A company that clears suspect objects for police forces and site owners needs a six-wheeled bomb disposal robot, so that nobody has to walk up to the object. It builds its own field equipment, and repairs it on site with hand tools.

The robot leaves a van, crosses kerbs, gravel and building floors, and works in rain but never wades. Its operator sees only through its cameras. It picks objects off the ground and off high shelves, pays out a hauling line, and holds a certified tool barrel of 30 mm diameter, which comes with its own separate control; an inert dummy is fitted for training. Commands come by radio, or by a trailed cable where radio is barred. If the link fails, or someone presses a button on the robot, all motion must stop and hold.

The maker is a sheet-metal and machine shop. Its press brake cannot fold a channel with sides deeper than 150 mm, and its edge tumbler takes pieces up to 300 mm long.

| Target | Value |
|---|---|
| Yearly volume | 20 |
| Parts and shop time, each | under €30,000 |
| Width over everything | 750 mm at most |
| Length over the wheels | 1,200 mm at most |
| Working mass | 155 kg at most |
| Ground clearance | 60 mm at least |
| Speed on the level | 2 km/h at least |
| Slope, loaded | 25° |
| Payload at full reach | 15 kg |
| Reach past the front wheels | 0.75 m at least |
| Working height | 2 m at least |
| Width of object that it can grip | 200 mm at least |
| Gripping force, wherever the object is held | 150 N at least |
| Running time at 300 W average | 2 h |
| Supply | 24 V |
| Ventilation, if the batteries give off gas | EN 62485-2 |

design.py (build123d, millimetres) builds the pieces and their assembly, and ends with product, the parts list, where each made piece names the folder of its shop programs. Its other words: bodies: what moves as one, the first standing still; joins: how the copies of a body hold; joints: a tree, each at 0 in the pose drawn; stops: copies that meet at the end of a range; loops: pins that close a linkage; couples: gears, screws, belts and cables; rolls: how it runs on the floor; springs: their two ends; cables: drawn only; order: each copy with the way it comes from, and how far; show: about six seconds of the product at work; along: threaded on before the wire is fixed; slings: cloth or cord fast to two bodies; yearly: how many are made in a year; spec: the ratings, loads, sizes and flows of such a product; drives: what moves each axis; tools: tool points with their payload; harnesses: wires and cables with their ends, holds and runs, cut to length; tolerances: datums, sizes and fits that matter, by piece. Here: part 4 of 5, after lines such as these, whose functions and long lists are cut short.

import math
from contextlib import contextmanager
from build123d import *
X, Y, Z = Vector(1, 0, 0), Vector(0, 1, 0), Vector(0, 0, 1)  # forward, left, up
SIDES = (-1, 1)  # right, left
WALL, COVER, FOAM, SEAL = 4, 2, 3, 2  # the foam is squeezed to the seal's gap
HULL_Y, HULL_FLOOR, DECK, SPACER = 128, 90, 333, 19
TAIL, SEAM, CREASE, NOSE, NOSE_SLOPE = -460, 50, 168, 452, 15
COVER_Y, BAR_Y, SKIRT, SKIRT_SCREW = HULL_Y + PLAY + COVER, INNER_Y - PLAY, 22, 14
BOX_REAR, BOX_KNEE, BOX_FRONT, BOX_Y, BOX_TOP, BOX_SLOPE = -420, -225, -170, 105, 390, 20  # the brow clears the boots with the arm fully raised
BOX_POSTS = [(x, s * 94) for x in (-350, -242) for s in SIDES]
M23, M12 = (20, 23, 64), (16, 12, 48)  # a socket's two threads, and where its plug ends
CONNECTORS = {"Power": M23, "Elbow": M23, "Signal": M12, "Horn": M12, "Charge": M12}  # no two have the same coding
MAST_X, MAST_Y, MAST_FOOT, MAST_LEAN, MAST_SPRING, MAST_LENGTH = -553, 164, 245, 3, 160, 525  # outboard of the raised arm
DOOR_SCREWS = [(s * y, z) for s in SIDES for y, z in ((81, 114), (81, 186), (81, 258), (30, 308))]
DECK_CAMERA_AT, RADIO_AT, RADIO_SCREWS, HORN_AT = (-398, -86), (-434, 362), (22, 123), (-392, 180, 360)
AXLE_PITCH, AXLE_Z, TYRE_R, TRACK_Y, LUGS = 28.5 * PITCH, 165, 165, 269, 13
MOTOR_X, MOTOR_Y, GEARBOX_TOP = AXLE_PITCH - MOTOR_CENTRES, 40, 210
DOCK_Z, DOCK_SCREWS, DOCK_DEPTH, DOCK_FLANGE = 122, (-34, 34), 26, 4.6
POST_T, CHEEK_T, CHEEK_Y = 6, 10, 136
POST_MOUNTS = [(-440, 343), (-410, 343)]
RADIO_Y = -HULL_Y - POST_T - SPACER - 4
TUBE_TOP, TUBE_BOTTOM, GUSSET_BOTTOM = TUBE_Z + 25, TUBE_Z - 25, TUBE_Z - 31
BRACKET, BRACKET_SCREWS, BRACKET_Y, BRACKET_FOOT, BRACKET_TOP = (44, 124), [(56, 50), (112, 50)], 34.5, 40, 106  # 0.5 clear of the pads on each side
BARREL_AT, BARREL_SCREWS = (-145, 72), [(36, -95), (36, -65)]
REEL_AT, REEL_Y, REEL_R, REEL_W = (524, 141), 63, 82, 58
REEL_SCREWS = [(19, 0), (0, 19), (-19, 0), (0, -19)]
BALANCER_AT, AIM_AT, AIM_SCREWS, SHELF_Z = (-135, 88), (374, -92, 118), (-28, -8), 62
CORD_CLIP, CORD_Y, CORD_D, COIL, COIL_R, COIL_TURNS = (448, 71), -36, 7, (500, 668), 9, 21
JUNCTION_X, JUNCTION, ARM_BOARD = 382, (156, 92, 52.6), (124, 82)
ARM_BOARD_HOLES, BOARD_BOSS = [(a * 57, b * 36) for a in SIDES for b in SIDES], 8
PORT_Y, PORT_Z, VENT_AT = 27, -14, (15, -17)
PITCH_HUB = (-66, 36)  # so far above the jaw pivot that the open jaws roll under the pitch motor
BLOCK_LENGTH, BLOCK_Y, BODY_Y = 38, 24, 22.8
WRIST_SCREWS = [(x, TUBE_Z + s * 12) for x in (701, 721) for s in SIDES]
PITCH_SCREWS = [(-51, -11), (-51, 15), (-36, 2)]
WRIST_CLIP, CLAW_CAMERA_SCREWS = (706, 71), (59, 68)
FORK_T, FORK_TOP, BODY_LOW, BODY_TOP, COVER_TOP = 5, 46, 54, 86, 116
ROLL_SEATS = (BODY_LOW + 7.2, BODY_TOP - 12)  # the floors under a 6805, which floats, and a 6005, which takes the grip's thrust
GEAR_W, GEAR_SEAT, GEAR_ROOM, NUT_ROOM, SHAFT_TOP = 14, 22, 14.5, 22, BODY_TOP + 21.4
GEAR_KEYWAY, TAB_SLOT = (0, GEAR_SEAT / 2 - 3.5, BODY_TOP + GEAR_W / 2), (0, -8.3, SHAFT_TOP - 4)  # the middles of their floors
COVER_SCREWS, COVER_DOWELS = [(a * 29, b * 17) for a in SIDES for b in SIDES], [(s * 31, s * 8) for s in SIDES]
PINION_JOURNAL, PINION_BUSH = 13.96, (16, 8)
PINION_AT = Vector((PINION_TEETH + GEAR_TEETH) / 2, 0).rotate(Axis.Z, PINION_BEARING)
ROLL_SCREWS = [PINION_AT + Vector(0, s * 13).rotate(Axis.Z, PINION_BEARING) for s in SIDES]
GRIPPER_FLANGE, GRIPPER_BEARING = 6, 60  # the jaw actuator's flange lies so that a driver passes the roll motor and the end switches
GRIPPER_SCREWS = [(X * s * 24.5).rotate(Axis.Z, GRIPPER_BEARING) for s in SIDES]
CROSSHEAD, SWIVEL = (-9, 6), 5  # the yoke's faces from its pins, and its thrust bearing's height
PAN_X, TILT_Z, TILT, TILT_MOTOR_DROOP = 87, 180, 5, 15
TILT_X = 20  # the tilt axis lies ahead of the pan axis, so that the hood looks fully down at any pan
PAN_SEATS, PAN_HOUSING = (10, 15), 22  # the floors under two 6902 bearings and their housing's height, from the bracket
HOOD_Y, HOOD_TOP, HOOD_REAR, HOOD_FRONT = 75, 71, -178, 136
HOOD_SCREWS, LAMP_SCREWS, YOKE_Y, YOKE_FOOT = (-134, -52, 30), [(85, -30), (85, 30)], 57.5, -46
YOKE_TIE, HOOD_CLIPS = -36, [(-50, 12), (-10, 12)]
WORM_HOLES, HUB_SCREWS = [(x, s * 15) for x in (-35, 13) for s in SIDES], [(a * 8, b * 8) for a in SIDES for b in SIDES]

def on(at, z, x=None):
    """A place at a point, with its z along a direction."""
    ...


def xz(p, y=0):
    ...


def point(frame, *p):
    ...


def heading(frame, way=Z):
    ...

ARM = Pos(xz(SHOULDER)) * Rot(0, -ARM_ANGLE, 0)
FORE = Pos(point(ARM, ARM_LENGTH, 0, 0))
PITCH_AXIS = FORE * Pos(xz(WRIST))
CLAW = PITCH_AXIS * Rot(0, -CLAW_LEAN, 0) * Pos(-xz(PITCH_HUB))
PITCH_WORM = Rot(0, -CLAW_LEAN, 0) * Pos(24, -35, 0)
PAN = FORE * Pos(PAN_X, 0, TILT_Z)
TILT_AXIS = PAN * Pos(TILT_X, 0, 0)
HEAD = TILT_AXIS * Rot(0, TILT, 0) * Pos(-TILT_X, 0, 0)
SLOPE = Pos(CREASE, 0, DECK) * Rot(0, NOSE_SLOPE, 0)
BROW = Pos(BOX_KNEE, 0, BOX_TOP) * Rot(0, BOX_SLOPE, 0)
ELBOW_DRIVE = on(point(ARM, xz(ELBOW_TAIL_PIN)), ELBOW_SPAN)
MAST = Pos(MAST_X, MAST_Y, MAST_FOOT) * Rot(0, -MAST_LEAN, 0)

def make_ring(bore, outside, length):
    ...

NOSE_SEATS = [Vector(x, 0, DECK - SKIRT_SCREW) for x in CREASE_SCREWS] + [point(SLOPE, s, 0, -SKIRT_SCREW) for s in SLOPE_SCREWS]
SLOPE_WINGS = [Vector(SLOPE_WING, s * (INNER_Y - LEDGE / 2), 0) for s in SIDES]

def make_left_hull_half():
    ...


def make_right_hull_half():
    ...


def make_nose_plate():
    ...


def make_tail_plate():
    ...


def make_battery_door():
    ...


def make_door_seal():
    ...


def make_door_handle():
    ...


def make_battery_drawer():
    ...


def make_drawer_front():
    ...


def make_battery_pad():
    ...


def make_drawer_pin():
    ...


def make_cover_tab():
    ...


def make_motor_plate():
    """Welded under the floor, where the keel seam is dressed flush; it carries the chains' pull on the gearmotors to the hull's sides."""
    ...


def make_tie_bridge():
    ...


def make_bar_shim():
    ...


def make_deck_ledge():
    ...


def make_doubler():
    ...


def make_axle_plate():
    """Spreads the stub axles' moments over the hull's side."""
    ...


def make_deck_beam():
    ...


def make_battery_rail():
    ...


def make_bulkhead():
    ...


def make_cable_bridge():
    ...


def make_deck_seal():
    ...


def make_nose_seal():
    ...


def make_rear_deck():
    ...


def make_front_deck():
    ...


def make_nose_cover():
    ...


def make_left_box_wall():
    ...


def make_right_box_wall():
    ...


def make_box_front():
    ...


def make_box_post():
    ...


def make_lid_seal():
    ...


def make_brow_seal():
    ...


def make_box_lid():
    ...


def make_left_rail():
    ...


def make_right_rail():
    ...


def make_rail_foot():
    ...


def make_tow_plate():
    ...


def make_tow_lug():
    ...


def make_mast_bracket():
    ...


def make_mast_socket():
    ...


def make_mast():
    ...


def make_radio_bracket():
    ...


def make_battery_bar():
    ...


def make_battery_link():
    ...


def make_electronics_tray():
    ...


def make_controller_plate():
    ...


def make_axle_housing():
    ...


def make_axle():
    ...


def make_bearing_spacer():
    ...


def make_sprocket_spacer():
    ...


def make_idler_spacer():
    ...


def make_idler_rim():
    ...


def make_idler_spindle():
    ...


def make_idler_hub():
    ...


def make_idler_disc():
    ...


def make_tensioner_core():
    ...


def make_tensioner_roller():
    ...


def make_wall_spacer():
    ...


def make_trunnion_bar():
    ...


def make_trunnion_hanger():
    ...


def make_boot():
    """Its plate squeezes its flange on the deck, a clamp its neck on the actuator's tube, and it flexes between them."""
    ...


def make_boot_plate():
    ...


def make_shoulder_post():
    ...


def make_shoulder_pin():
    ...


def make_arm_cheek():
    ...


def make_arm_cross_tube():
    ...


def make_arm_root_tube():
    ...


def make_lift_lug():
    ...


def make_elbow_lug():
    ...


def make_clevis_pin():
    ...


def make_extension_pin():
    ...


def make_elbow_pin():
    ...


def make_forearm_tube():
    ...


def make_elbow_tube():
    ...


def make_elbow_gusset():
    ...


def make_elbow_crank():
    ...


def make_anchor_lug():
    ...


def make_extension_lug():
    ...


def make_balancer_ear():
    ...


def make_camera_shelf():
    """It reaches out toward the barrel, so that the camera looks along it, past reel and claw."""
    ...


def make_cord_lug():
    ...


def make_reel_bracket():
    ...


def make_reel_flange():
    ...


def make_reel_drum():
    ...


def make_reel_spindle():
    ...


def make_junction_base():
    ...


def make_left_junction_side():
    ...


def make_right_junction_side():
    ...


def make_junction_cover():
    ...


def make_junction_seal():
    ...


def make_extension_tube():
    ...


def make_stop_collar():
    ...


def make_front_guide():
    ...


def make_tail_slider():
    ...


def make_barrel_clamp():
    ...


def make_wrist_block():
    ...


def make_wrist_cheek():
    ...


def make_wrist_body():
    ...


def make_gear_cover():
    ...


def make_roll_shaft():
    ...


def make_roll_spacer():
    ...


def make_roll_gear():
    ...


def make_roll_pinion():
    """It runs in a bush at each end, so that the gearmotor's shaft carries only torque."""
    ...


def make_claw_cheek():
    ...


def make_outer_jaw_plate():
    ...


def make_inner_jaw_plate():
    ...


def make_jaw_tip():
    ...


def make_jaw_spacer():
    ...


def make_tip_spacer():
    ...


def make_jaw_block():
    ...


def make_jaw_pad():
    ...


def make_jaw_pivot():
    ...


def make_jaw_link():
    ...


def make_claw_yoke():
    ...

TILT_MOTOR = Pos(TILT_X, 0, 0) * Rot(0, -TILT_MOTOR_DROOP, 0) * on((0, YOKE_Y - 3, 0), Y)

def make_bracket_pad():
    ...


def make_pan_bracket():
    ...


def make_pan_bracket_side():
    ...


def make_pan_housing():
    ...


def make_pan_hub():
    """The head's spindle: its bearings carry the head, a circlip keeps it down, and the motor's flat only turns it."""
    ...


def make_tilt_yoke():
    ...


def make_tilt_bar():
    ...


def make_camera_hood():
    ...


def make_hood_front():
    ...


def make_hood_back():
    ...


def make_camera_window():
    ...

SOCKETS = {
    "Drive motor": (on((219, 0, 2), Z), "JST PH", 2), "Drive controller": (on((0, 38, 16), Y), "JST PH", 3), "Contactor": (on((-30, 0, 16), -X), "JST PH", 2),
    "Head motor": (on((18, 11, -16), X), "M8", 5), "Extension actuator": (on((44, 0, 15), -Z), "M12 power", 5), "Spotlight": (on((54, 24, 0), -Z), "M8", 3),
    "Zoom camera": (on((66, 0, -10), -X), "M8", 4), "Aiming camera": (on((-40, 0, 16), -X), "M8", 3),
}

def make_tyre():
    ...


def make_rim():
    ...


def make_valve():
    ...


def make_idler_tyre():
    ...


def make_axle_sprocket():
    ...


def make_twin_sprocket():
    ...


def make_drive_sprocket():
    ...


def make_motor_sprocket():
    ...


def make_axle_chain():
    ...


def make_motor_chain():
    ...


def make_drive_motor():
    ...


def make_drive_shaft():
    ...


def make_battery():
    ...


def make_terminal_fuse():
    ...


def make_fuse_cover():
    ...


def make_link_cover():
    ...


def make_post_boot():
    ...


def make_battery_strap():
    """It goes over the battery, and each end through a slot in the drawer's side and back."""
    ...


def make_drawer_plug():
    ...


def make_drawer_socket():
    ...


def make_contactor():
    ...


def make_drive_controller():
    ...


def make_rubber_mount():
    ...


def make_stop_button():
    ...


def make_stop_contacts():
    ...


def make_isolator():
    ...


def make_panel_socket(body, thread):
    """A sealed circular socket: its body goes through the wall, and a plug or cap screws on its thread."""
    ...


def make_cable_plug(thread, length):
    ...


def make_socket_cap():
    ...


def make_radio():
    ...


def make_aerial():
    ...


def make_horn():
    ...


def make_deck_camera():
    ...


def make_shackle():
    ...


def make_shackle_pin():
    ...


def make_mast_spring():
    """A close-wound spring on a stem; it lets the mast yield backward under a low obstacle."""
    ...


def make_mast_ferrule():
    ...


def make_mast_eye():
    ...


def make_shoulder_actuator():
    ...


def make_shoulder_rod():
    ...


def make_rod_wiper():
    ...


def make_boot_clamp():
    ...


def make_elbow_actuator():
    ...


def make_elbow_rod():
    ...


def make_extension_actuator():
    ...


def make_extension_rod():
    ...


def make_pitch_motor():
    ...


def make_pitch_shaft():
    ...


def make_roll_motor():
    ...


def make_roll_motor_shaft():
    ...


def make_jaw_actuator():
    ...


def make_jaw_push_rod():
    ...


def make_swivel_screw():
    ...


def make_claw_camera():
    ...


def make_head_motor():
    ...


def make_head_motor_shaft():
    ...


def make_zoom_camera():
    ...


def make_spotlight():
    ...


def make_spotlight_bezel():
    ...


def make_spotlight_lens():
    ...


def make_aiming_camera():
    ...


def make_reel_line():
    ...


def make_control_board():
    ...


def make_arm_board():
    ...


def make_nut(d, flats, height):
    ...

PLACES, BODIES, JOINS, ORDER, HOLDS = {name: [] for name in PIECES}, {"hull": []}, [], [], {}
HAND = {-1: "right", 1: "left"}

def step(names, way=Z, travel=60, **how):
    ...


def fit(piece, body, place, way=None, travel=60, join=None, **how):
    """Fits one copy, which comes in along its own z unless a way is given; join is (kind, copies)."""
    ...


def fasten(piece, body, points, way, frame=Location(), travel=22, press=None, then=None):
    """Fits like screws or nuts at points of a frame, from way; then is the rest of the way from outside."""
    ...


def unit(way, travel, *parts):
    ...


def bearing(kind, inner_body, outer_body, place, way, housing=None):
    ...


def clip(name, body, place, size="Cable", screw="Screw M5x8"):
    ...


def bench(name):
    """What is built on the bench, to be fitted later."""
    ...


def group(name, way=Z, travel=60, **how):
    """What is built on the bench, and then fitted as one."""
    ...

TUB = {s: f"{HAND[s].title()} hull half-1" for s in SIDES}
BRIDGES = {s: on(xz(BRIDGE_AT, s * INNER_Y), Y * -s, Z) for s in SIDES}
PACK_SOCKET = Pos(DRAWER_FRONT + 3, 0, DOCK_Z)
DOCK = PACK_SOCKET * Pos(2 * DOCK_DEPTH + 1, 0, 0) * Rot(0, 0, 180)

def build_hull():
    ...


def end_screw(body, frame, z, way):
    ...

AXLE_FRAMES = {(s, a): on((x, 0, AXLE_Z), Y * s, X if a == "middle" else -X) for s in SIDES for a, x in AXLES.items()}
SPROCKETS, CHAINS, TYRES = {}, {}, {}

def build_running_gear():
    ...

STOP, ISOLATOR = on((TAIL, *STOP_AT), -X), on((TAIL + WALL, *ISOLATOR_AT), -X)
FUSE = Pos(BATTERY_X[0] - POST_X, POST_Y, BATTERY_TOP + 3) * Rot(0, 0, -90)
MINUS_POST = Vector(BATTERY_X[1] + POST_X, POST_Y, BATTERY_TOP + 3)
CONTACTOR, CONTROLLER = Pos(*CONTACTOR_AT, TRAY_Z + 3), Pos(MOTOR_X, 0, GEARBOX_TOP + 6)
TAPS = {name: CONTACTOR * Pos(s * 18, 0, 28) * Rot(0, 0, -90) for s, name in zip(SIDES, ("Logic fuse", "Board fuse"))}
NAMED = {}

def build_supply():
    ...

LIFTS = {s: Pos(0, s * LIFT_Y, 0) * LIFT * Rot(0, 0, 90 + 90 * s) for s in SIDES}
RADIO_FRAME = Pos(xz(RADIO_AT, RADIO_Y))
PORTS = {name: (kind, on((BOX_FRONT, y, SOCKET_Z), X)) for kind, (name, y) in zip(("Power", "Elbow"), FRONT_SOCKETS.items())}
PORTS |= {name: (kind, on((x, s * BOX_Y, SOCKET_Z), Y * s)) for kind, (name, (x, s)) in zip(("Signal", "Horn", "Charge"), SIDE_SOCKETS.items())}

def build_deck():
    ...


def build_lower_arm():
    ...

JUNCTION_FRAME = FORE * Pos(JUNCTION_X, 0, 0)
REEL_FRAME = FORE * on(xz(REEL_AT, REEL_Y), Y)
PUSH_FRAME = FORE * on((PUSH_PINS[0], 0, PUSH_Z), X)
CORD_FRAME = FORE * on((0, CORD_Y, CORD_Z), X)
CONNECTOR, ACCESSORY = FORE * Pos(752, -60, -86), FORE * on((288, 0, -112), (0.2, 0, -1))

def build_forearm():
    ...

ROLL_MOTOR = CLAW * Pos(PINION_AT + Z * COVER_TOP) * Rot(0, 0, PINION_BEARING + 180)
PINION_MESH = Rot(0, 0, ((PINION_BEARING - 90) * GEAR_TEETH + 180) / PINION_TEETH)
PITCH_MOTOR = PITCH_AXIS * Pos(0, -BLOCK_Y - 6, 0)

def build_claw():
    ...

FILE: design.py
def build_wrist():
    up, ahead = heading(CLAW), heading(CLAW, X)
    for s in SIDES:
        with group(f"{HAND[s]} wrist cheek", Y * s):
            cheek = fit("Wrist cheek", "extension", FORE * Pos(0, s * (BLOCK_Y + 3), 0))
            fasten("Wrist bush", "extension", [Y * s * BLOCK_Y], Y * -s, PITCH_AXIS, press=cheek)
        fasten("Screw M6x16", "extension", [xz(p, s * (BLOCK_Y + 6)) for p in WRIST_SCREWS], Y * s, FORE)
    with group("wrist", ahead, 100):
        body = fit("Wrist body", "wrist", CLAW)
        fasten("Pinion bush", "wrist", [PINION_AT + Z * (BODY_TOP - PINION_BUSH[1])], Z, CLAW, press=body)
        lower = bearing("Roll", "claw", "wrist", CLAW * Pos(0, 0, BODY_LOW), -up, body)
        fit("Roll spacer", "claw", CLAW * Pos(0, 0, BODY_LOW + 7))
        upper = bearing("Grip", "claw", "wrist", CLAW * Pos(0, 0, ROLL_SEATS[1]), up, body)
        shaft = fit("Roll shaft", "claw", CLAW, -up, 70, ("press", lower, upper))
        fit("Gear key", "claw", CLAW * on(GEAR_KEYWAY, Y, Z), travel=10, join=("press", shaft))
        fit("Roll gear", "claw", CLAW * Pos(0, 0, BODY_TOP) * Rot(0, 0, 90))
        fit("Tab washer", "claw", CLAW * Pos(0, 0, BODY_TOP + GEAR_W))
        fit("Roll locknut", "claw", CLAW * Pos(0, 0, BODY_TOP + GEAR_W + 1))
        fasten("Dowel 4x12", "wrist", [(*p, BODY_TOP - 7.5) for p in COVER_DOWELS], Z, CLAW, press=body)
        fit("Roll pinion", "roll pinion", ROLL_MOTOR * Pos(0, 0, BODY_TOP + 0.2 - COVER_TOP) * PINION_MESH)
        with group("gear cover", up, 110):
            cover = fit("Gear cover", "wrist", CLAW)
            fasten("Pinion bush", "wrist", [PINION_AT + Z * (BODY_TOP + GEAR_ROOM)], Z, CLAW, press=cover)
            unit(up, 40, ("Roll motor", "wrist", ROLL_MOTOR), ("Roll motor shaft", "roll pinion", ROLL_MOTOR * PINION_MESH))
            fasten("Cap screw M3x20", "wrist", [p + Z * (BODY_TOP + GEAR_ROOM) for p in ROLL_SCREWS], -Z, CLAW)
            unit(up, 110, ("Jaw actuator", "wrist", CLAW * Pos(0, 0, COVER_TOP)), ("Jaw push rod", "push rod", CLAW))
            fasten("Cap screw M5x16", "wrist", [p + Z * (COVER_TOP + GRIPPER_FLANGE) for p in GRIPPER_SCREWS], Z, CLAW, 140)
        fasten("Cap screw M4x40", "wrist", [(*p, COVER_TOP) for p in COVER_SCREWS], Z, CLAW, 42)
        fit("Claw camera", "wrist", CLAW * Pos(35, 0, 0), ahead)
        fasten("Screw M4x10", "wrist", [(38, -6, z) for z in CLAW_CAMERA_SCREWS], X, CLAW)
        build_claw()
    unit(-Y, 70, ("Pitch motor", "extension", PITCH_MOTOR), ("Pitch shaft", "wrist", CLAW * Pos(xz(PITCH_HUB))))
    fasten("Screw M5x12", "extension", [xz(p, -6) for p in PITCH_SCREWS[:2]], -Y, PITCH_MOTOR)
    fasten("Dowel 6x28", "wrist", [xz(PITCH_HUB) + X * 14], -X, CLAW, 30, body)
    anchors = {"forearm": CORD_CLIP, "extension": WRIST_CLIP}
    seats = {body: FORE * on(xz(at, CORD_Y + 6), -Y) for body, at in anchors.items()}
    with group("coiled cord", -Y, 40):
        _, *boots = unit(-Y, 40, ("Coiled cord", "forearm", CORD_FRAME), *[("Cord boot", body, CORD_FRAME * Pos(0, 0, x)) for body, (x, _) in anchors.items()])
        for s, boot, (body, seat) in zip(SIDES, boots, seats.items()):
            fit("Cable clip", body, seat, X * s, 20, ("clamp", boot))
    for body, seat in seats.items():
        fasten("Screw M5x8", body, [(0, 0, 1.6)], Z, seat)
    clip("wrist clip", "extension", PITCH_MOTOR * on(xz(PITCH_SCREWS[2], -6), -Y, Z), "Small", "Screw M5x12")
    fit("Wrist connector", "extension", CONNECTOR, -Y)


PAN_MOTOR = FORE * Pos(PAN_X, 0, BRACKET_TOP - 3)

def build_head():
    seat = PAN_MOTOR * Pos(0, 0, 3)
    with bench("pan bracket"):
        bracket = fit("Pan bracket", "forearm", FORE)
        fit("Pan bracket side", "forearm", FORE, Y, join=("weld", bracket))
    with group("pan drive", Z, 80):
        housing = fit("Pan housing", "forearm", seat)
        upper = bearing("Pan", "pan yoke", "forearm", seat * on(Z * PAN_SEATS[1], Z), Z, housing)
        hub = fit("Pan hub", "pan yoke", seat, join=("press", upper))  # a sleeve through the empty lower seat backs the inner ring
        lower = bearing("Pan", "pan yoke", "forearm", seat * on(Z * PAN_SEATS[0], -Z), -Z, housing)  # pressed by both rings, with hub and housing on a stepped anvil
        JOINS.append([lower, hub, "press"])
        fit("Pan circlip", "pan yoke", seat * on(Z * (PAN_SEATS[0] - 7.15), -Z), travel=10, join=("snap", hub))
        step(["@pan bracket"], -Z)
        unit(-Z, 80, ("Head motor", "forearm", PAN_MOTOR), ("Head motor shaft", "pan yoke", PAN_MOTOR))
        fasten("Screw M4x30", "forearm", [(*p, PAN_HOUSING) for p in WORM_HOLES], Z, seat, 34)
        yoke = fit("Tilt yoke", "pan yoke", PAN)
        fasten("Screw M4x8", "pan yoke", [(*p, YOKE_FOOT + 3) for p in HUB_SCREWS], Z, PAN)
        fasten("Tilt bush", "pan yoke", [(0, -YOKE_Y, 0)], -Y, TILT_AXIS, press=yoke)
        unit(-Y, 22, ("Head motor", "pan yoke", PAN * TILT_MOTOR), ("Head motor shaft", "camera head", HEAD * on((TILT_X, YOKE_Y - 3, 0), Y, Z)))
        fasten("Screw M4x8", "pan yoke", [(*p, 3) for p in WORM_HOLES], Z, PAN * TILT_MOTOR)
        for s in SIDES:
            fit("Tilt bar", "camera head", HEAD * Pos(0, s * (HOOD_Y - COVER - 6), 0), Y * s)
        fasten("Dowel 8x20", "camera head", [(TILT_X, 5 - YOKE_Y, 0)], -Y, HEAD, press="Tilt bar-1")
        fasten("Set screw M4x6", "camera head", [(TILT_X, s * (HOOD_Y - COVER - 6), 9.5 - s / 2) for s in SIDES], Z, HEAD)
    for s in SIDES:
        fasten("Screw M5x8", "forearm", [xz(p, s * BRACKET_Y) for p in BRACKET_SCREWS], Y * s, FORE)
    fit("Aiming camera", "forearm", FORE * Pos(*AIM_AT))
    fasten("Screw M5x12", "forearm", [(a, 0, -4) for a in AIM_SCREWS], -Z, FORE * Pos(*AIM_AT))
    with group("camera hood", heading(HEAD), 120):
        hood = fit("Camera hood", "camera head", HEAD)
        front = fit("Hood front", "camera head", HEAD, heading(HEAD, X), join=("weld", hood))
        fit("Hood back", "camera head", HEAD * Pos(HOOD_REAR, 0, 0), -heading(HEAD, X), join=("weld", hood))
        fit("Camera window", "camera head", HEAD * Pos(HOOD_FRONT - COVER, 0, 0), -heading(HEAD, X), 20, ("glue", front))  # with silicone
        for k, p in enumerate(HOOD_CLIPS, 1):
            clip(f"hood clip {k}", "camera head", HEAD * on((*p, HOOD_TOP - COVER), -Z), "Small", "Lock nut M5")
        fasten("Screw M5x10", "camera head", [(*p, HOOD_TOP) for p in HOOD_CLIPS], Z, HEAD)
        lens = HEAD * on((118, 0, HOOD_TOP + 33), X)
        unit(heading(HEAD), 30, ("Spotlight", "camera head", HEAD * Pos(0, 0, HOOD_TOP)), ("Spotlight bezel", "camera head", lens), ("Spotlight lens", "camera head", lens))
        fit("Zoom camera", "camera head", HEAD * Pos(0, 0, HOOD_TOP - COVER), path=[heading(HEAD, X) * -40, heading(HEAD) * -110])
        fasten("Screw M4x12", "camera head", [(*p, HOOD_TOP - COVER - 3) for p in LAMP_SCREWS], -Z, HEAD)
    for s in SIDES:
        fasten("Screw M4x12", "camera head", [(x, s * HOOD_Y, 0) for x in HOOD_SCREWS], Y * s, HEAD)


def build_fittings():
    with group("reel", Z, 200):
        drum = fit("Reel drum", "reel", REEL_FRAME)
        for s in SIDES:
            fit("Reel flange", "reel", REEL_FRAME * on(Z * s * REEL_W / 2, Z * s))
            fasten("Screw M4x12", "reel", [(*p, s * (REEL_W / 2 + 2)) for p in REEL_SCREWS], Z * s, REEL_FRAME)
        fit("Reel line", "reel", REEL_FRAME, join=("linked", drum), in_place="wound")
        fit("Reel washer", "forearm", REEL_FRAME * Pos(0, 0, REEL_W / 2 + 2))
    fit("Drag washer", "forearm", REEL_FRAME * on(Z * (-REEL_W / 2 - 2), -Z))
    fit("Reel spindle", "forearm", REEL_FRAME, -Y, 100)
    fasten("Lock nut M8", "forearm", [(0, 0, REEL_W / 2 + 12)], Z, REEL_FRAME)
    fit("Cable balancer", "forearm", FORE * on(xz(BALANCER_AT, -29), -Y), travel=20)
    fasten("Screw M6x12", "forearm", [xz(BALANCER_AT, -25)], Y, FORE)
    breech = FORE * on((-40, *BARREL_AT), X)
    barrel, _ = unit(-X, 540, ("Barrel", "forearm", breech), ("Barrel block", "forearm", breech))
    JOINS.append([barrel, "Barrel clamp-1", "clamp"])
    fasten("Cap screw M6x35", "forearm", [(BARREL_SCREWS[0][0], BARREL_AT[0] + 27, BARREL_AT[1] + 22)], Z, FORE, 40)
    fit("Barrel cap", "forearm", breech * Pos(0, 0, 612), join=("press", barrel))
    fit("Accessory plug", "forearm", ACCESSORY)
    fasten("Wall spacer", "hull", [xz(p, -HULL_Y - POST_T) for p in POST_MOUNTS], -Y)
    with group("radio", path=[Y * -22, X * 10, Z * 200]):
        fit("Radio bracket", "hull", Pos(0, RADIO_Y, 0))
        unit(-Y, 20, ("Radio", "hull", RADIO_FRAME), ("Aerial", "hull", RADIO_FRAME * Pos(12, -17, 150)))
        fasten("Screw M5x10", "hull", [(0, 4, z) for z in RADIO_SCREWS], Y, RADIO_FRAME)
    fasten("Screw M6x30", "hull", [xz(p, RADIO_Y) for p in POST_MOUNTS], -Y, travel=32)
    for name, (kind, seat) in PORTS.items():
        NAMED[name, "plug"] = fit("Socket cap" if name == "charge" else f"{kind} plug", "hull", seat, travel=12)
    fit("Horn", "hull", on(HORN_AT, X), Y, 30)
    fasten("Screw M6x10", "hull", [xz(p, HULL_Y + POST_T + 4) for p in POST_MOUNTS], Y)


def close_up():
    floor = JUNCTION_FRAME * Pos(0, 0, TUBE_BOTTOM - JUNCTION[2])
    with group("junction cover", -Z, 55):
        cover = fit("Junction cover", "forearm", floor)
        fit("Junction seal", "forearm", floor * Pos(0, 0, 1.5), travel=10, join=("glue", cover))
    fasten("Sealing washer", "forearm", ARM_BOARD_HOLES, -Z, floor)
    fasten("Screw M3x8", "forearm", [(*p, -0.5) for p in ARM_BOARD_HOLES], -Z, floor)
    with group("box lid", path=[Z * 26, X * -330]):
        lid = fit("Box lid", "hull", Location())
        fit("Lid seal", "hull", Pos(BROW.position) * Rot(0, 0, 180), -Z, 10, ("glue", lid))
        fit("Brow seal", "hull", BROW, -heading(BROW) + X, 20, ("glue", lid))
        fit("Deck camera", "hull", Pos(*DECK_CAMERA_AT, BOX_TOP + COVER))
        fasten("Thin nut M12", "hull", [(*DECK_CAMERA_AT, BOX_TOP)], -Z)
    fasten("Screw M5x12", "hull", [(*p, BOX_TOP + COVER) for p in BOX_POSTS], Z)
    unit(heading(MAST), 60, ("Mast spring", "hull", MAST), ("Mast ferrule", "mast", MAST * Pos(0, 0, MAST_SPRING)))
    fasten("Set screw M6x8", "hull", [(0, 16, 25)], Y, MAST)
    fit("Mast", "mast", MAST * Pos(0, 0, MAST_SPRING))
    fit("Mast eye", "mast", MAST * Pos(0, 0, MAST_SPRING + MAST_LENGTH))
    fit("Nose seal", "hull", SLOPE * Pos(0, 0, -COVER - SEAL), travel=10, join=("glue", *TUB.values()))
    fit("Nose cover", "hull", Location(), Z, 160)
    fasten("Wing screw", "hull", SLOPE_WINGS, Z, SLOPE)
    for s in SIDES:
        fasten("Screw M5x10", "hull", [p + Y * s * COVER_Y for p in NOSE_SEATS], Y * s, travel=12)
    for (s, a), hub in AXLE_FRAMES.items():
        wheel, mid = f"{HAND[s]} {a} wheel", hub * Pos(0, 0, TRACK_Y)
        TYRES[s, a], *_ = unit(Y * s, 90, ("Tyre", wheel, on(mid.position, Y, Z)), ("Rim", wheel, mid), ("Valve", wheel, mid * Pos(57, 0, 9)))
        end_screw(wheel, mid, 34, Z)
    step(["@battery pack"], -X, 460)
    fasten("Screw M5x10", "hull", [(TAIL - SEAL - WALL, *at) for at in DOOR_SCREWS], -X)


for stage in (build_hull, build_running_gear, build_supply, build_deck, build_lower_arm, build_forearm, build_wrist, build_head, build_fittings, close_up):
    stage()


# ---------------------------------------------------------------- wiring

def leads(*motors):
    return [f"{motor}_{pole}" for motor in motors for pole in "AB"]


def camera(name):
    return [f"+12V_{name}", "GND", f"{name}_VIDEO"]


def sensor(axis, rail="+5V"):
    return [rail, f"{axis}_PLACE", "GND"]


# The nets of the boards' plugs, from pin 1
PLUGS = {
    "supply": ["GND", "+24V_MOTOR"],
    "logic": ["+24V_BATTERY", "GND"],
    "charge": ["CHARGE", "GND"],
    "right shoulder": leads("RIGHT_LIFT") + sensor("RIGHT_LIFT"),
    "left shoulder": leads("LEFT_LIFT") + sensor("LEFT_LIFT"),
    "elbow": leads("ELBOW"),
    "elbow sensor": sensor("ELBOW"),
    "trunk": ["+24V_ARM", "GND", "+24V_STANDBY", "BUS_A", "BUS_B", "ARM_VIDEO", "VIDEO_RETURN"],
    "stop": ["+24V", "STOP", "STOP", "COIL"],
    "nose": ["STOP", "BRAKE", "STOP", "BRAKE", "GND", "DRIVE_TX", "DRIVE_RX"],
    "radio": ["+12V_RADIO", "GND", "RADIO_TX", "RADIO_RX", "VIDEO", "GND", "SPEAK", "LISTEN"],
    "horn": ["+12V_HORN", "GND", "SPEAK", "LISTEN", "GND"],
    "deck camera": camera("DECK"),
    "forearm": [*leads("PAN"), *sensor("PAN", "+5V_SENSE"), *leads("TILT"), *sensor("TILT", "+5V_SENSE"), "+24V_LAMP", "LAMP", *sensor("EXTEND", "+5V_SENSE"),
                *camera("HEAD"), "ZOOM_TX", *camera("AIM")],
    "wrist": [*leads("PITCH"), *sensor("PITCH", "+5V_SENSE"), *leads("ROLL"), "+24V_LAMP", "BRAKE", *leads("JAWS"), *camera("CLAW"), "GND"],
    "accessory": camera("SPARE"),
    "extension": leads("EXTEND"),
}
BOARD_PLUGS = {"Control": list(PLUGS)[:13], "Arm": ["trunk", "forearm", "wrist", "accessory", "extension"]}  # from J1
COLOURS = ["brown", "blue", "green", "yellow", "grey", "pink", "violet", "orange", "red", "black", "white"]


def reference(board, name):
    return f"J{BOARD_PLUGS[board].index(name) + 1}"


def plug(board, name, **more):
    return {"board": f"{board} board-1", "ref": reference(board, name), **more}


def end(unit, frame, at, out, by="lead", row=None, **more):
    return {"on": unit, "by": by, "at": point(frame, at), "out": heading(frame, out), **({"row": heading(frame, row)} if row else {}), **more}


def plugged(unit, **more):
    piece, number = unit.split("-")
    place, kind, pins = SOCKETS[piece]
    return end(unit, PLACES[piece][int(number) - 1] * place, (0, 0, 0), Z, f"{kind} {pins}", X if kind == "JST PH" else None, keyed="by the length of its branch", **more)


def tie(unit, frame, at, along=X):
    return {"tie": unit, "at": point(frame, at), "along": heading(frame, along)}


def fork(frame, at, along=X):
    return {"at": point(frame, at), "along": heading(frame, along)}


def via(frame, *points):
    return [point(frame, p) for p in points]


def port(name, pitch):
    """The solder cups of a socket in the box."""
    return end(NAMED[name], PORTS[name][1], (0, 0, -9), -Z, "solder", X, pitch=pitch)


def port_plug(name, pins):
    kind, seat = PORTS[name]
    _, size, length = CONNECTORS[kind]
    return end(NAMED[name], seat, (0, 0, length), Z, f"M{size} {pins}", drawn=NAMED[name, "plug"], keyed="by its coding")


def wires(nets, start, *units, taken=0):
    """Hands a plug's pins in turn to units (end, wires, size, amps), after the pins that another plug has taken there."""
    far = [(name, size, amps) for name, count, size, amps in units for _ in range(count)]
    return [[net, f"{start}.{k + 1}", f"{name}.{taken + sum(other == name for other, *_ in far[:k + 1])}", f"{size} {COLOURS[k % len(COLOURS)]}", amps]
            for k, (net, (name, size, amps)) in enumerate(zip(nets, far))]


def cable(kind, d, nets, *amps, ends=("a", "b"), first=1):
    """Its cores start at the pin first of one end, and at pin 1 of the other."""
    cores = [[net, str(first + k), str(1 + k), COLOURS[k % len(COLOURS)], (*amps, 0.02)[min(k, len(amps))]] for k, net in enumerate(nets)]
    return {"kind": kind, "d": d, "from": ends[0], "to": ends[1], "cores": cores}


def camera_lead(nets, first, count, amps, *ends):
    return cable(f"{count}x0.08 screened robot cable", 3, nets[first - 1:first - 1 + count], amps, amps, ends=ends, first=first)


def harness(name, after, ends, runs, holds=(), cover=None, **conductors):
    fitted = {stop: HOLDS[stop] for run in runs for stop in run if isinstance(stop, str) and stop in HOLDS}
    return {"name": name, "after": after, "ends": ends, "holds": fitted | dict(holds), "runs": [{"via": run, "cover": cover} for run in runs] if cover else runs, **conductors}


HULL, MAINS, LAST = Location(), "16 mm2 silicone", "Horn-1"
WRIST_AMPS = [1.3, 1.3, 0.01, 0.01, 0.01, 0.9, 0.9, 0.13, 0.13, 2, 2, 0.1, 0.1, 0.02, 0.02]
CORD_TAIL = cable("15x0.14 robot cable", CORD_D, PLUGS["wrist"], *WRIST_AMPS)
CORD_TAIL["cores"] = [[*core, colour + " 0.25 mm2" * (amps > 0.5), amps] for *core, colour, amps in CORD_TAIL["cores"]]
HARNESSES = [
    harness("Pack plus", "Main fuse-1",
            {"a": end("Main fuse-1", FUSE, (-30, 0, 14), Y, "ring M6", Z), "b": end("Drawer socket-1", PACK_SOCKET, (DOCK_DEPTH / 2, 14, 14), Z)},
            [["a", 107, (-375, 14, 273), "battery tie 1", 204, "battery tie 2", 220, (-52, 16, 264), "b"]], wires=[["BATTERY_PLUS", "a.1", "b.1", f"{MAINS} red", 65]]),
    harness("Pack minus", "Main fuse-1",
            {"a": end("Battery-2", HULL, MINUS_POST, X, "ring M6", Z), "b": end("Drawer socket-1", PACK_SOCKET, (DOCK_DEPTH / 2, -14, 14), Z)},
            [["a", 175, (-44, -17, 256), "b"]], wires=[["GND", "a.1", "b.1", f"{MAINS} black", 65]]),
    harness("Battery plus", "Drawer plug-1",
            {"a": end("Isolator-1", ISOLATOR, (12, 0, -26), Y, "ring M6", -Z), "b": end("Drawer plug-1", DOCK, (DOCK_DEPTH / 2, -18, 14), -Y, "ring M6", Z)},
            [["a", 130, (-405, 103, 263), "plus tie 1", 109, "plus tie 2", 109, "plus tie 3", 100, "bridge", 140, (-24, 48, 208), (-11, 56, 165), "b"]],
            {"bridge": tie("Cable bridge-2", BRIDGES[1], (5.7, -5.7, 46), Z)}, wires=[["BATTERY_PLUS", "a.1", "b.1", f"{MAINS} red", 65]]),
    harness("Isolator lead", "Drawer plug-1",
            {"a": end("Isolator-1", ISOLATOR, (-12, 0, -26), -X, "ring M6", -Z), "b": end("Contactor-1", TAPS["Logic fuse"], (0, 0, 2), -Y, "ring M6", Z)},
            [["a", 210, (-412, 0, 314), (-385, -50, 336), "b"]], wires=[["+24V_BATTERY", "a.1", "b.1", f"{MAINS} red", 65]]),
    harness("Motor supply", "Drawer plug-1",
            {"plus": end("Contactor-1", TAPS["Board fuse"], (0, 0, 2), Y, "ring M6", Z), "fuse": end("Board fuse-1", TAPS["Board fuse"], (-30, 0, 14), Y, "ring M6", Z),
             "minus": end("Drawer plug-1", DOCK, (DOCK_DEPTH / 2, 18, 14), Y, "ring M6", Z), "return": end("Drawer plug-1", DOCK, (DOCK_DEPTH / 2, 18, 16.5), (-1, 1, 0), "ring M6", Z),
             "drive": end("Drive controller-1", CONTROLLER, (-4, -38, 16), -Y, "ferrule", X, pitch=12), "board": plug("Control", "supply")},
            [["plus", 115, (-225, -82, 322), "supply tie 1", 101, "supply tie 2", 125, (-44, -113, 255), "supply tie 3", 86, "supply tie 4", 135, (170, -95, 242), "drive"],
             ["minus", 140, (-11, -56, 165), (-24, -48, 208), "bridge 1", 83, "supply tie 3"], ["return", 182, (13, -42, 165), (-10, -34, 212), (-42, -48, 238), "bridge 2", 75, "supply tie 2"],
             ["supply tie 1", 205, (-225, -70, 335), (-255, -35, 378), "board"], ["fuse", 100, (-242, -24, 358), (-258, -6, 372), "board"]],
            {"bridge 1": tie("Cable bridge-1", BRIDGES[-1], (5.7, 5.7, 46), Z), "bridge 2": tie("Cable bridge-1", BRIDGES[-1], (5.6, -3.3, 41), Z)},
            wires=[["+24V_MOTOR", "plus.1", "drive.1", f"{MAINS} red", 42], ["GND", "minus.1", "drive.2", f"{MAINS} black", 42],
                   ["+24V_MOTOR", "fuse.1", "board.2", "AWG12 silicone orange", 20.4], ["GND", "return.1", "board.1", "AWG12 silicone black", 23]]),
    harness("Logic supply", "Drawer plug-1", {"a": end("Logic fuse-1", TAPS["Logic fuse"], (-30, 0, 14), -Y, "ring M6", Z), "b": plug("Control", "logic", keyed="by the length of its lead")},
            [["a", 75, (-336, -24, 352), (-318, -12, 352), "b"]], wires=[["+24V_BATTERY", "a.1", "b.1", "AWG16 silicone red", 5]]),
    harness("Stop circuit", "Drawer plug-1",
            {"board": plug("Control", "stop"), "stop": end("Stop contacts-1", STOP, (0, 0, -47), -Z, "ferrule", X, pitch=20), "coil": plugged("Contactor-1")},
            [["board", 55, (-364, -26, 338), "fork", 75, "stop"], ["fork", 43, "coil"]], {"fork": fork(HULL, (-360, -48, 318), Y)},
            wires=wires(PLUGS["stop"], "board", ("stop", 2, "AWG22", 1), ("coil", 2, "AWG24", 0.3))),
    *[harness(f"{HAND[s].title()} motor leads", "@electronics",
              {"a": end("Drive controller-1", CONTROLLER, (42, s * 22, 16), X, "ferrule", Y, pitch=10), "b": end(f"Drive motor-{k}", Pos(MOTOR_X, s * MOTOR_Y, AXLE_Z), (160, 0, 7), Z)},
              [["a", 155, (310, s * 30, 232), "b"]], wires=wires(leads(HAND[s].upper()), "a", ("b", 2, "4 mm2 silicone", 21))) for k, s in enumerate(SIDES, 1)],
    harness("Brakes and drive signal", "@electronics",
            {"board": plug("Control", "nose"), "drive": plugged("Drive controller-1"), **{HAND[s]: plugged(f"Drive motor-{k}") for k, s in enumerate(SIDES, 1)}},
            [["board", 145, (-315, 68, 345), (-285, 85, 320), "signal tie 1", 145, "signal tie 2", 140, (-40, 116, 300), "signal tie 3", 85, "signal tie 4", 62, "fork", 70, "drive"],
             ["fork", 260, (300, 65, 250), "brakes", 70, "left"], ["brakes", 90, "right"]],
            {"fork": fork(HULL, (160, 90, 250)), "brakes": fork(HULL, (385, 15, 215))}, cover="sleeve",
            wires=wires(PLUGS["nose"], "board", ("right", 2, "AWG24", 0.35), ("left", 2, "AWG24", 0.35), ("drive", 3, "AWG24", 0.01))),
    *[harness(f"{HAND[s].title()} shoulder lead", "@shoulder actuators",
              {"a": plug("Control", f"{HAND[s]} shoulder", out=X, keyed="motor and sensor share it, so a swap does no harm"), "b": end(NAMED["lift", s], LIFTS[s], (0, 49, -67), Z)},
              [["a", 260, (-100, s * 14, 306), (-30, s * 20, 286), "b"]], cover="sleeve",
              wires=wires(PLUGS[f"{HAND[s]} shoulder"], "a", ("b", 2, "AWG16 flex", 7), ("b", 3, "AWG22 flex", 0.01))) for s in SIDES],
    harness("Trunk pigtail", "@rear deck", {"a": plug("Control", "trunk"), "b": port("trunk", 2.6)}, [["a", 135, (-262, 14, 358), (-220, -12, 358), "b"]],
            wires=wires(PLUGS["trunk"], "a", ("b", 2, "AWG18 silicone", 7), ("b", 1, "AWG22", 0.5), ("b", 4, "AWG22", 0.02))),
    harness("Elbow pigtail", "@rear deck", {"a": port("elbow", 3.7), "motor": plug("Control", "elbow"), "sensor": plug("Control", "elbow sensor")},
            [["a", 80, (-202, 22, 358), (-216, 38, 366), "motor"], ["a", 55, (-198, 28, 346), "sensor"]],
            wires=wires(PLUGS["elbow"] + PLUGS["elbow sensor"], "a", ("motor", 2, "AWG14 silicone", 14), ("sensor", 3, "AWG24", 0.01))),
    harness("Charge pigtail", "@rear deck", {"a": plug("Control", "charge", keyed="by the length of its lead"), "b": port("charge", 5)},
            [["a", 175, (-290, 10, 366), (-240, 55, 368), "b"]], wires=wires(PLUGS["charge"], "a", ("b", 2, "AWG18 silicone", 5))),
    harness("Radio pigtail", "@rear deck", {"a": plug("Control", "radio"), "b": port("radio", 1.6)},
            [["a", 175, (-362, -5, 362), (-325, -50, 372), (-298, -66, 362), "b"]], wires=wires(PLUGS["radio"], "a", ("b", 2, "AWG24", 0.7), ("b", 6, "AWG24", 0.02))),
    harness("Horn pigtail", "@rear deck", {"a": plug("Control", "horn"), "b": port("horn", 2.4)},
            [["a", 75, (-295, 60, 352), "b"]], wires=wires(PLUGS["horn"], "a", ("b", 2, "AWG24", 0.5), ("b", 3, "AWG24", 0.02))),
    harness("Radio lead", LAST, {"a": port_plug("radio", 8), "b": end("Radio-1", RADIO_FRAME, (42, -17, 18), X)},
            [["a", 155, (-318, -200, 362), "b"]], cables=[cable("8x0.14 screened cable", 5.5, PLUGS["radio"], 0.7, 0.7)]),
    harness("Horn lead", LAST, {"a": port_plug("horn", 5), "b": end("Horn-1", Pos(HORN_AT), (0, 0, 0), -X)},
            [["a", 330, (-272, 195, 380), (-305, 198, 418), (-390, 190, 420), (-438, 182, 392), "b"]], cables=[cable("5x0.25 screened cable", 5.5, PLUGS["horn"], 0.5, 0.5)]),
    harness("Deck camera lead", LAST, {"a": plug("Control", "deck camera"), "b": end("Deck camera-1", Pos(*DECK_CAMERA_AT, BOX_TOP + COVER), (0, 0, -10), -Z)},
            [["a", 230, (-365, 45, 362), (-398, -40, 352), "b"]], cables=[cable("3x0.14 screened cable", 3, PLUGS["deck camera"], 0.1, 0.1)]),
    harness("Elbow cable", LAST, {"a": port_plug("elbow", 8), "b": end("Elbow actuator-1", ELBOW_DRIVE, (-30, 31.2, 43), Y)},
            [["a", 555, (-50, 20, 395), (-95, 20, 458), (-180, 28, 435), (-264, 55, 420), (-335, 115, 470), "left clip 1", 195, "left clip 2", 175, *via(ARM, (410, 105, 20)), "b"]],
            cables=[cable("5x2.5 robot cable", 9, PLUGS["elbow"] + PLUGS["elbow sensor"], 14, 14)]),
    harness("Trunk", LAST, {"a": port_plug("trunk", 8), "b": plug("Arm", "trunk", out=-X, fitted_in_place=True)},
            [["a", 730, (-30, -16, 348), (34, -70, 346), (-10, -135, 342), (-100, -142, 337), (-188, -142, 350), (-275, -130, 420), (-335, -122, 480), "right clip 1",
              195, "right clip 2", 180, "right clip 3", 245, *via(FORE, (-10, -115, -50), (35, -65, -15)), "forearm clip", 215, "junction gland", 68, "b"]],
            cables=[cable("7x1.0 screened robot cable grey", 9, ["+24V_ARM>+24V_MOTOR", *PLUGS["trunk"][1:-1], "VIDEO_RETURN>GND"], 6.4, 7, 0.5)]),
    harness("Accessory lead", LAST, {"a": plug("Arm", "accessory", out=-X, fitted_in_place=True), "b": end("Accessory plug-1", ACCESSORY, (0, 0, 0), -Z, "M12 3", drawn="Accessory plug-1")},
            [["a", 70, "accessory gland", 140, *via(FORE, (255, 0, -45)), "b"]], cables=[cable("3x0.25 screened cable", 5.5, PLUGS["accessory"], 0.2, 0.2)]),
    # Outside the boxes the sleeves are closed by glue-lined boots at each breakout, and potted where they pass the gland
    harness("Forearm and head", LAST,
            {"board": plug("Arm", "forearm", fitted_in_place=True), "power": plug("Arm", "extension", fitted_in_place=True),
             "pan": plugged("Head motor-1"), "tilt": plugged("Head motor-2", exit=heading(Rot(0, -TILT_MOTOR_DROOP, 0), -Z)), "extend": plugged("Extension actuator-1"),
             "lamp": plugged("Spotlight-1"), "zoom": plugged("Zoom camera-1"), "aim": plugged("Aiming camera-1", exit=Y)},
            [["board", 80, *via(JUNCTION_FRAME, (-42, 25, -22)), "forearm gland", 95, "fork", 125, "head clip", 120, *via(FORE, (55, 44, 50)), "pan tie",
              340, *via(PAN, (-150, 10, -65), (-135, 0, -25)), "yoke tie", 265, *via(PAN, (15, -20, -10), (-40, -22, 12), (-90, -8, 40)), "hood clip 1", 40, "hood clip 2", 48, "zoom"],
             ["power", 80, *via(JUNCTION_FRAME, (-40, 27, -25)), "forearm gland"],
             ["hood clip 2", 105, *via(HEAD, (20, 18, 35), (42, 24, 20)), "lamp"], ["yoke tie", 125, *via(PAN, (20, 24, -38)), "tilt"],
             ["fork", 145, *via(FORE, (140, 54, 55)), "extend"], ["fork", 135, *via(FORE, (175, 40, 50), (168, 22, 80)), "pan"],
             ["fork", 235, *via(FORE, (180, 36, 60), (172, -6, 78), (215, -32, 88)), "actuator tie", 105, "aim"]],
            {"fork": fork(FORE, (215, 44, 15)), "pan tie": tie("Head motor-1", PAN_MOTOR, (-78, 18.6, -16.5)), "yoke tie": tie("Tilt yoke-1", PAN, (YOKE_TIE, 0, YOKE_FOOT + 6.5)),
             "actuator tie": tie("Extension actuator-1", PUSH_FRAME, (-17.5, 0, 82), Z)}, cover="sleeve",
            wires=wires(PLUGS["forearm"], "board", *[(motor, *cores) for motor in ("pan", "tilt") for cores in ((2, "AWG26 flex", 0.3), (3, "AWG26 flex", 0.01))],
                        ("lamp", 2, "AWG26 flex", 0.4), ("extend", 3, "AWG22 flex", 0.01)) + wires(PLUGS["extension"], "power", ("extend", 2, "AWG20 flex", 4.1), taken=3),
            cables=[camera_lead(PLUGS["forearm"], 16, 4, 0.35, "board", "zoom"), camera_lead(PLUGS["forearm"], 20, 3, 0.2, "board", "aim")]),
    # The two straight tails of the coiled cord
    harness("Cord feed", LAST,
            {"board": plug("Arm", "wrist", fitted_in_place=True), "a": {"by": "strip", "body": "forearm", **fork(JUNCTION_FRAME, (64, -PORT_Y, PORT_Z))},
             "b": end("Cord boot-1", CORD_FRAME, (0, 0, CORD_CLIP[0] - 12), -Z, "mould")},
            [["board", 85, *via(JUNCTION_FRAME, (33, 8, -22), (42, -20, -18)), "a", 21, "cord gland", 340, *via(FORE, (520, -62, -6), (475, -102, 18), (400, -92, 48), (392, -52, 76)), "b"]],
            wires=wires(PLUGS["wrist"], "board", *[("a", 1, "AWG24 flex" if amps > 0.5 else "AWG26 flex", amps) for amps in WRIST_AMPS]), cables=[CORD_TAIL]),
    harness("Cord tail", LAST, {"a": end("Cord boot-2", CORD_FRAME, (0, 0, WRIST_CLIP[0] + 12), Z, "mould"), "b": end("Wrist connector-1", CONNECTOR, (0, 0, 108), Z, "mould")},
            [["a", 89, "b"]], cables=[CORD_TAIL]),
    harness("Wrist", LAST,
            {"plug": end("Wrist connector-1", CONNECTOR, (0, 0, 0), -Z, "push-pull 16", drawn="Wrist connector-1"), "pitch": end("Pitch motor-1", PITCH_MOTOR * PITCH_WORM, (0, 0, 114), Z),
             "roll": end("Roll motor-1", ROLL_MOTOR, (0, 0, 98), Z), "jaws": end("Jaw actuator-1", CLAW, (-25, -4, COVER_TOP + 116), Z), "camera": end("Claw camera-1", CLAW, (48, 12, 90), Z)},
            [["plug", 265, *via(FORE, (782, -60, -115), (820, -62, -85), (784, -48, -10)), "wrist clip", 80, "motor tie", 235, *via(FORE, (750, -80, 200), (800, -75, 175)), "wrist tie 1",
              24, "wrist tie 2", 115, *via(CLAW, (-8, -28, 225), (-20, -16, 254)), "jaws"],
             ["motor tie", 100, *via(PITCH_MOTOR * PITCH_WORM, (-14, 0, 135)), "pitch"], ["wrist tie 1", 165, *via(CLAW, (20, -20, 186), (50, 0, 160)), "camera"],
             ["wrist tie 2", 155, *via(CLAW, (14, -24, 218), (16, 10, 244), (-10, 28, 242)), "roll"]],
            {"motor tie": tie("Pitch motor-1", PITCH_MOTOR * PITCH_WORM, (-22.2, 0, 72), Z),
             **{f"wrist tie {k}": tie("Jaw actuator-1", CLAW, (0, -18, COVER_TOP + z), Z) for k, z in enumerate((42, 66), 1)}}, cover="sleeve",
            wires=wires(PLUGS["wrist"], "plug", ("pitch", 2, "AWG26 flex", 1.3), ("pitch", 3, "AWG28 flex", 0.01), ("roll", 2, "AWG26 flex", 0.9), ("roll", 2, "AWG28 flex", 0.13), ("jaws", 2, "AWG24 flex", 2)),
            cables=[camera_lead(PLUGS["wrist"], 12, 4, 0.1, "plug", "camera")]),
]

CABLES = [
    {"d": 2, "finish": "black plastic", "through": [["forearm", point(FORE, -109, -42, 121), X], ["forearm", point(FORE, BARREL_SCREWS[0][0] - 12, -66, 36), X]]},
]


def copies(piece, shape):
    return [place * shape for place in PLACES[piece]]


if __name__ == "__main__":
    assembly = Compound(children=[
        *copies("Left hull half", make_left_hull_half()),  # Left hull half
        *copies("Right hull half", make_right_hull_half()),  # Right hull half
        *copies("Nose plate", make_nose_plate()),  # Nose plate
        *copies("Tail plate", make_tail_plate()),  # Tail plate
        *copies("Deck ledge", make_deck_ledge()),  # Deck ledge
        *copies("Battery door", make_battery_door()),  # Battery door
        *copies("Door seal", make_door_seal()),  # Door seal
        *copies("Door handle", make_door_handle()),  # Door handle
        *copies("Battery drawer", make_battery_drawer()),  # Battery drawer
        *copies("Drawer front", make_drawer_front()),  # Drawer front
        *copies("Battery pad", make_battery_pad()),  # Battery pad
        *copies("Drawer pin", make_drawer_pin()),  # Drawer pin
        *copies("Cover tab", make_cover_tab()),  # Cover tab
        *copies("Motor plate", make_motor_plate()),  # Motor plate
        *copies("Tie bridge", make_tie_bridge()),  # Tie bridge
        *copies("Bar shim", make_bar_shim()),  # Bar shim
        *copies("Mast bracket", make_mast_bracket()),  # Mast bracket
        *copies("Doubler", make_doubler()),  # Doubler
        *copies("Axle plate", make_axle_plate()),  # Axle plate
        *copies("Front deck", make_front_deck()),  # Front deck
        *copies("Rear deck", make_rear_deck()),  # Rear deck
        *copies("Nose cover", make_nose_cover()),  # Nose cover
        *copies("Left box wall", make_left_box_wall()),  # Left box wall
        *copies("Right box wall", make_right_box_wall()),  # Right box wall
        *copies("Box front", make_box_front()),  # Box front
        *copies("Box lid", make_box_lid()),  # Box lid
        *copies("Boot plate", make_boot_plate()),  # Boot plate
        *copies("Camera hood", make_camera_hood()),  # Camera hood
        *copies("Hood front", make_hood_front()),  # Hood front
        *copies("Hood back", make_hood_back()),  # Hood back
        *copies("Battery rail", make_battery_rail()),  # Battery rail
        *copies("Bulkhead", make_bulkhead()),  # Bulkhead
        *copies("Deck beam", make_deck_beam()),  # Deck beam
        *copies("Cable bridge", make_cable_bridge()),  # Cable bridge
        *copies("Box post", make_box_post()),  # Box post
        *copies("Arm cheek", make_arm_cheek()),  # Arm cheek
        *copies("Lift lug", make_lift_lug()),  # Lift lug
        *copies("Elbow lug", make_elbow_lug()),  # Elbow lug
        *copies("Pan bracket", make_pan_bracket()),  # Pan bracket
        *copies("Pan bracket side", make_pan_bracket_side()),  # Pan bracket side
        *copies("Tilt yoke", make_tilt_yoke()),  # Tilt yoke
        *copies("Junction cover", make_junction_cover()),  # Junction cover
        *copies("Arm cross tube", make_arm_cross_tube()),  # Arm cross tube
        *copies("Arm root tube", make_arm_root_tube()),  # Arm root tube
        *copies("Electronics tray", make_electronics_tray()),  # Electronics tray
        *copies("Reel flange", make_reel_flange()),  # Reel flange
        *copies("Idler disc", make_idler_disc()),  # Idler disc
        *copies("Battery bar", make_battery_bar()),  # Battery bar
        *copies("Controller plate", make_controller_plate()),  # Controller plate
        *copies("Trunnion bar", make_trunnion_bar()),  # Trunnion bar
        *copies("Trunnion hanger", make_trunnion_hanger()),  # Trunnion hanger
        *copies("Wall spacer", make_wall_spacer()),  # Wall spacer
        *copies("Tensioner core", make_tensioner_core()),  # Tensioner core
        *copies("Idler hub", make_idler_hub()),  # Idler hub
        *copies("Mast", make_mast()),  # Mast
        *copies("Tilt bar", make_tilt_bar()),  # Tilt bar
        *copies("Axle housing", make_axle_housing()),  # Axle housing
        *copies("Mast socket", make_mast_socket()),  # Mast socket
        *copies("Barrel clamp", make_barrel_clamp()),  # Barrel clamp
        *copies("Wrist block", make_wrist_block()),  # Wrist block
        *copies("Wrist body", make_wrist_body()),  # Wrist body
        *copies("Gear cover", make_gear_cover()),  # Gear cover
        *copies("Pan hub", make_pan_hub()),  # Pan hub
        *copies("Pan housing", make_pan_housing()),  # Pan housing
        *copies("Tip spacer", make_tip_spacer()),  # Tip spacer
        *copies("Tow plate", make_tow_plate()),  # Tow plate
        *copies("Tow lug", make_tow_lug()),  # Tow lug
        *copies("Shoulder post", make_shoulder_post()),  # Shoulder post
        *copies("Forearm tube", make_forearm_tube()),  # Forearm tube
        *copies("Elbow tube", make_elbow_tube()),  # Elbow tube
        *copies("Elbow crank", make_elbow_crank()),  # Elbow crank
        *copies("Anchor lug", make_anchor_lug()),  # Anchor lug
        *copies("Extension lug", make_extension_lug()),  # Extension lug
        *copies("Balancer ear", make_balancer_ear()),  # Balancer ear
        *copies("Bracket pad", make_bracket_pad()),  # Bracket pad
        *copies("Camera shelf", make_camera_shelf()),  # Camera shelf
        *copies("Cord lug", make_cord_lug()),  # Cord lug
        *copies("Reel bracket", make_reel_bracket()),  # Reel bracket
        *copies("Junction base", make_junction_base()),  # Junction base
        *copies("Left junction side", make_left_junction_side()),  # Left junction side
        *copies("Right junction side", make_right_junction_side()),  # Right junction side
        *copies("Extension tube", make_extension_tube()),  # Extension tube
        *copies("Stop collar", make_stop_collar()),  # Stop collar
        *copies("Wrist cheek", make_wrist_cheek()),  # Wrist cheek
        *copies("Outer jaw plate", make_outer_jaw_plate()),  # Outer jaw plate
        *copies("Inner jaw plate", make_inner_jaw_plate()),  # Inner jaw plate
        *copies("Radio bracket", make_radio_bracket()),  # Radio bracket
        *copies("Elbow gusset", make_elbow_gusset()),  # Elbow gusset
        *copies("Claw cheek", make_claw_cheek()),  # Claw cheek
        *copies("Bearing spacer", make_bearing_spacer()),  # Bearing spacer
        *copies("Sprocket spacer", make_sprocket_spacer()),  # Sprocket spacer
        *copies("Idler spacer", make_idler_spacer()),  # Idler spacer

        *copies("Idler rim", make_idler_rim()),  # Idler rim
        *copies("Axle", make_axle()),  # Axle
        *copies("Idler spindle", make_idler_spindle()),  # Idler spindle
        *copies("Shoulder pin", make_shoulder_pin()),  # Shoulder pin
        *copies("Clevis pin", make_clevis_pin()),  # Clevis pin
        *copies("Extension pin", make_extension_pin()),  # Extension pin
        *copies("Roll shaft", make_roll_shaft()),  # Roll shaft
        *copies("Roll spacer", make_roll_spacer()),  # Roll spacer
        *copies("Roll gear", make_roll_gear()),  # Roll gear
        *copies("Roll pinion", make_roll_pinion()),  # Roll pinion
        *copies("Left rail", make_left_rail()),  # Left rail
        *copies("Right rail", make_right_rail()),  # Right rail
        *copies("Rail foot", make_rail_foot()),  # Rail foot
        *copies("Elbow pin", make_elbow_pin()),  # Elbow pin
        *copies("Jaw tip", make_jaw_tip()),  # Jaw tip
        *copies("Jaw spacer", make_jaw_spacer()),  # Jaw spacer
        *copies("Jaw pivot", make_jaw_pivot()),  # Jaw pivot
        *copies("Jaw link", make_jaw_link()),  # Jaw link
        *copies("Jaw block", make_jaw_block()),  # Jaw block
        *copies("Jaw pad", make_jaw_pad()),  # Jaw pad
        *copies("Tensioner roller", make_tensioner_roller()),  # Tensioner roller
        *copies("Front guide", make_front_guide()),  # Front guide
        *copies("Tail slider", make_tail_slider()),  # Tail slider
        *copies("Claw yoke", make_claw_yoke()),  # Claw yoke
        *copies("Battery link", make_battery_link()),  # Battery link
        *copies("Deck seal", make_deck_seal()),  # Deck seal
        *copies("Nose seal", make_nose_seal()),  # Nose seal
        *copies("Lid seal", make_lid_seal()),  # Lid seal
        *copies("Brow seal", make_brow_seal()),  # Brow seal
        *copies("Junction seal", make_junction_seal()),  # Junction seal
        *copies("Boot", make_boot()),  # Boot
        *copies("Boot clamp", make_boot_clamp()),  # Boot clamp
        *copies("Camera window", make_camera_window()),  # Camera window
        *copies("Control board", make_control_board()),  # Control board
        *copies("Arm board", make_arm_board()),  # Arm board
        *copies("Tyre", make_tyre()),  # Tyre
        *copies("Rim", make_rim()),  # Rim
        *copies("Valve", make_valve()),  # Valve
        *copies("Idler tyre", make_idler_tyre()),  # Idler tyre
        *copies("Axle sprocket", make_axle_sprocket()),  # Axle sprocket
        *copies("Twin sprocket", make_twin_sprocket()),  # Twin sprocket
        *copies("Drive sprocket", make_drive_sprocket()),  # Drive sprocket
        *copies("Motor sprocket", make_motor_sprocket()),  # Motor sprocket
        *copies("Axle chain", make_axle_chain()),  # Axle chain
        *copies("Motor chain", make_motor_chain()),  # Motor chain
        *copies("Drive motor", make_drive_motor()),  # Drive motor
        *copies("Drive shaft", make_drive_shaft()),  # Drive shaft
        *copies("Battery", make_battery()),  # Battery
        *copies("Main fuse", make_terminal_fuse()),  # Main fuse
        *copies("Board fuse", make_terminal_fuse()),  # Board fuse
        *copies("Logic fuse", make_terminal_fuse()),  # Logic fuse
        *copies("Drawer plug", make_drawer_plug()),  # Drawer plug
        *copies("Drawer socket", make_drawer_socket()),  # Drawer socket
        *copies("Fuse cover", make_fuse_cover()),  # Fuse cover
        *copies("Link cover", make_link_cover()),  # Link cover
        *copies("Post boot", make_post_boot()),  # Post boot
        *copies("Battery strap", make_battery_strap()),  # Battery strap
        *copies("Contactor", make_contactor()),  # Contactor
        *copies("Drive controller", make_drive_controller()),  # Drive controller
        *copies("Rubber mount", make_rubber_mount()),  # Rubber mount
        *copies("Stop button", make_stop_button()),  # Stop button
        *copies("Stop contacts", make_stop_contacts()),  # Stop contacts
        *copies("Isolator", make_isolator()),  # Isolator
        *copies("Power socket", make_panel_socket(*M23[:2])),  # Power socket
        *copies("Elbow socket", make_panel_socket(*M23[:2])),  # Elbow socket
        *copies("Signal socket", make_panel_socket(*M12[:2])),  # Signal socket
        *copies("Horn socket", make_panel_socket(*M12[:2])),  # Horn socket
        *copies("Charge socket", make_panel_socket(*M12[:2])),  # Charge socket
        *copies("Power plug", make_cable_plug(*M23[1:])),  # Power plug
        *copies("Elbow plug", make_cable_plug(*M23[1:])),  # Elbow plug
        *copies("Signal plug", make_cable_plug(*M12[1:])),  # Signal plug
        *copies("Horn plug", make_cable_plug(*M12[1:])),  # Horn plug
        *copies("Socket cap", make_socket_cap()),  # Socket cap
        *copies("Socket nut", make_nut(20, 24, 3)),  # Socket nut
        *copies("Panel nut", make_nut(22, 27, 4)),  # Panel nut
        *copies("Radio", make_radio()),  # Radio
        *copies("Aerial", make_aerial()),  # Aerial
        *copies("Horn", make_horn()),  # Horn
        *copies("Deck camera", make_deck_camera()),  # Deck camera
        *copies("Shackle", make_shackle()),  # Shackle
        *copies("Shackle pin", make_shackle_pin()),  # Shackle pin
        *copies("Mast spring", make_mast_spring()),  # Mast spring
        *copies("Mast ferrule", make_mast_ferrule()),  # Mast ferrule
        *copies("Mast eye", make_mast_eye()),  # Mast eye
        *copies("Shoulder actuator", make_shoulder_actuator()),  # Shoulder actuator
        *copies("Shoulder rod", make_shoulder_rod()),  # Shoulder rod
        *copies("Rod wiper", make_rod_wiper()),  # Rod wiper
        *copies("Elbow actuator", make_elbow_actuator()),  # Elbow actuator
        *copies("Elbow rod", make_elbow_rod()),  # Elbow rod
        *copies("Extension actuator", make_extension_actuator()),  # Extension actuator
        *copies("Extension rod", make_extension_rod()),  # Extension rod
        *copies("Pitch motor", make_pitch_motor()),  # Pitch motor
        *copies("Pitch shaft", make_pitch_shaft()),  # Pitch shaft
        *copies("Roll motor", make_roll_motor()),  # Roll motor
        *copies("Roll motor shaft", make_roll_motor_shaft()),  # Roll motor shaft
        *copies("Jaw actuator", make_jaw_actuator()),  # Jaw actuator
        *copies("Jaw push rod", make_jaw_push_rod()),  # Jaw push rod
        *copies("Swivel screw", make_swivel_screw()),  # Swivel screw
        *copies("Swivel bearing washer", make_ring(8, 16, 1.5)),  # Swivel bearing washer
        *copies("Swivel bearing cage", make_ring(8.2, 16, SWIVEL - 1.5)),  # Swivel bearing cage
        *copies("Claw camera", make_claw_camera()),  # Claw camera
        *copies("Head motor", make_head_motor()),  # Head motor
        *copies("Head motor shaft", make_head_motor_shaft()),  # Head motor shaft
        *copies("Zoom camera", make_zoom_camera()),  # Zoom camera
        *copies("Spotlight", make_spotlight()),  # Spotlight
        *copies("Spotlight bezel", make_spotlight_bezel()),  # Spotlight bezel
        *copies("Spotlight lens", make_spotlight_lens()),  # Spotlight lens
        *copies("Aiming camera", make_aiming_camera()),  # Aiming camera
        *copies("Reel drum", make_reel_drum()),  # Reel drum
        *copies("Reel spindle", make_reel_spindle()),  # Reel spindle
        *copies("Reel line", make_reel_line()),  # Reel line
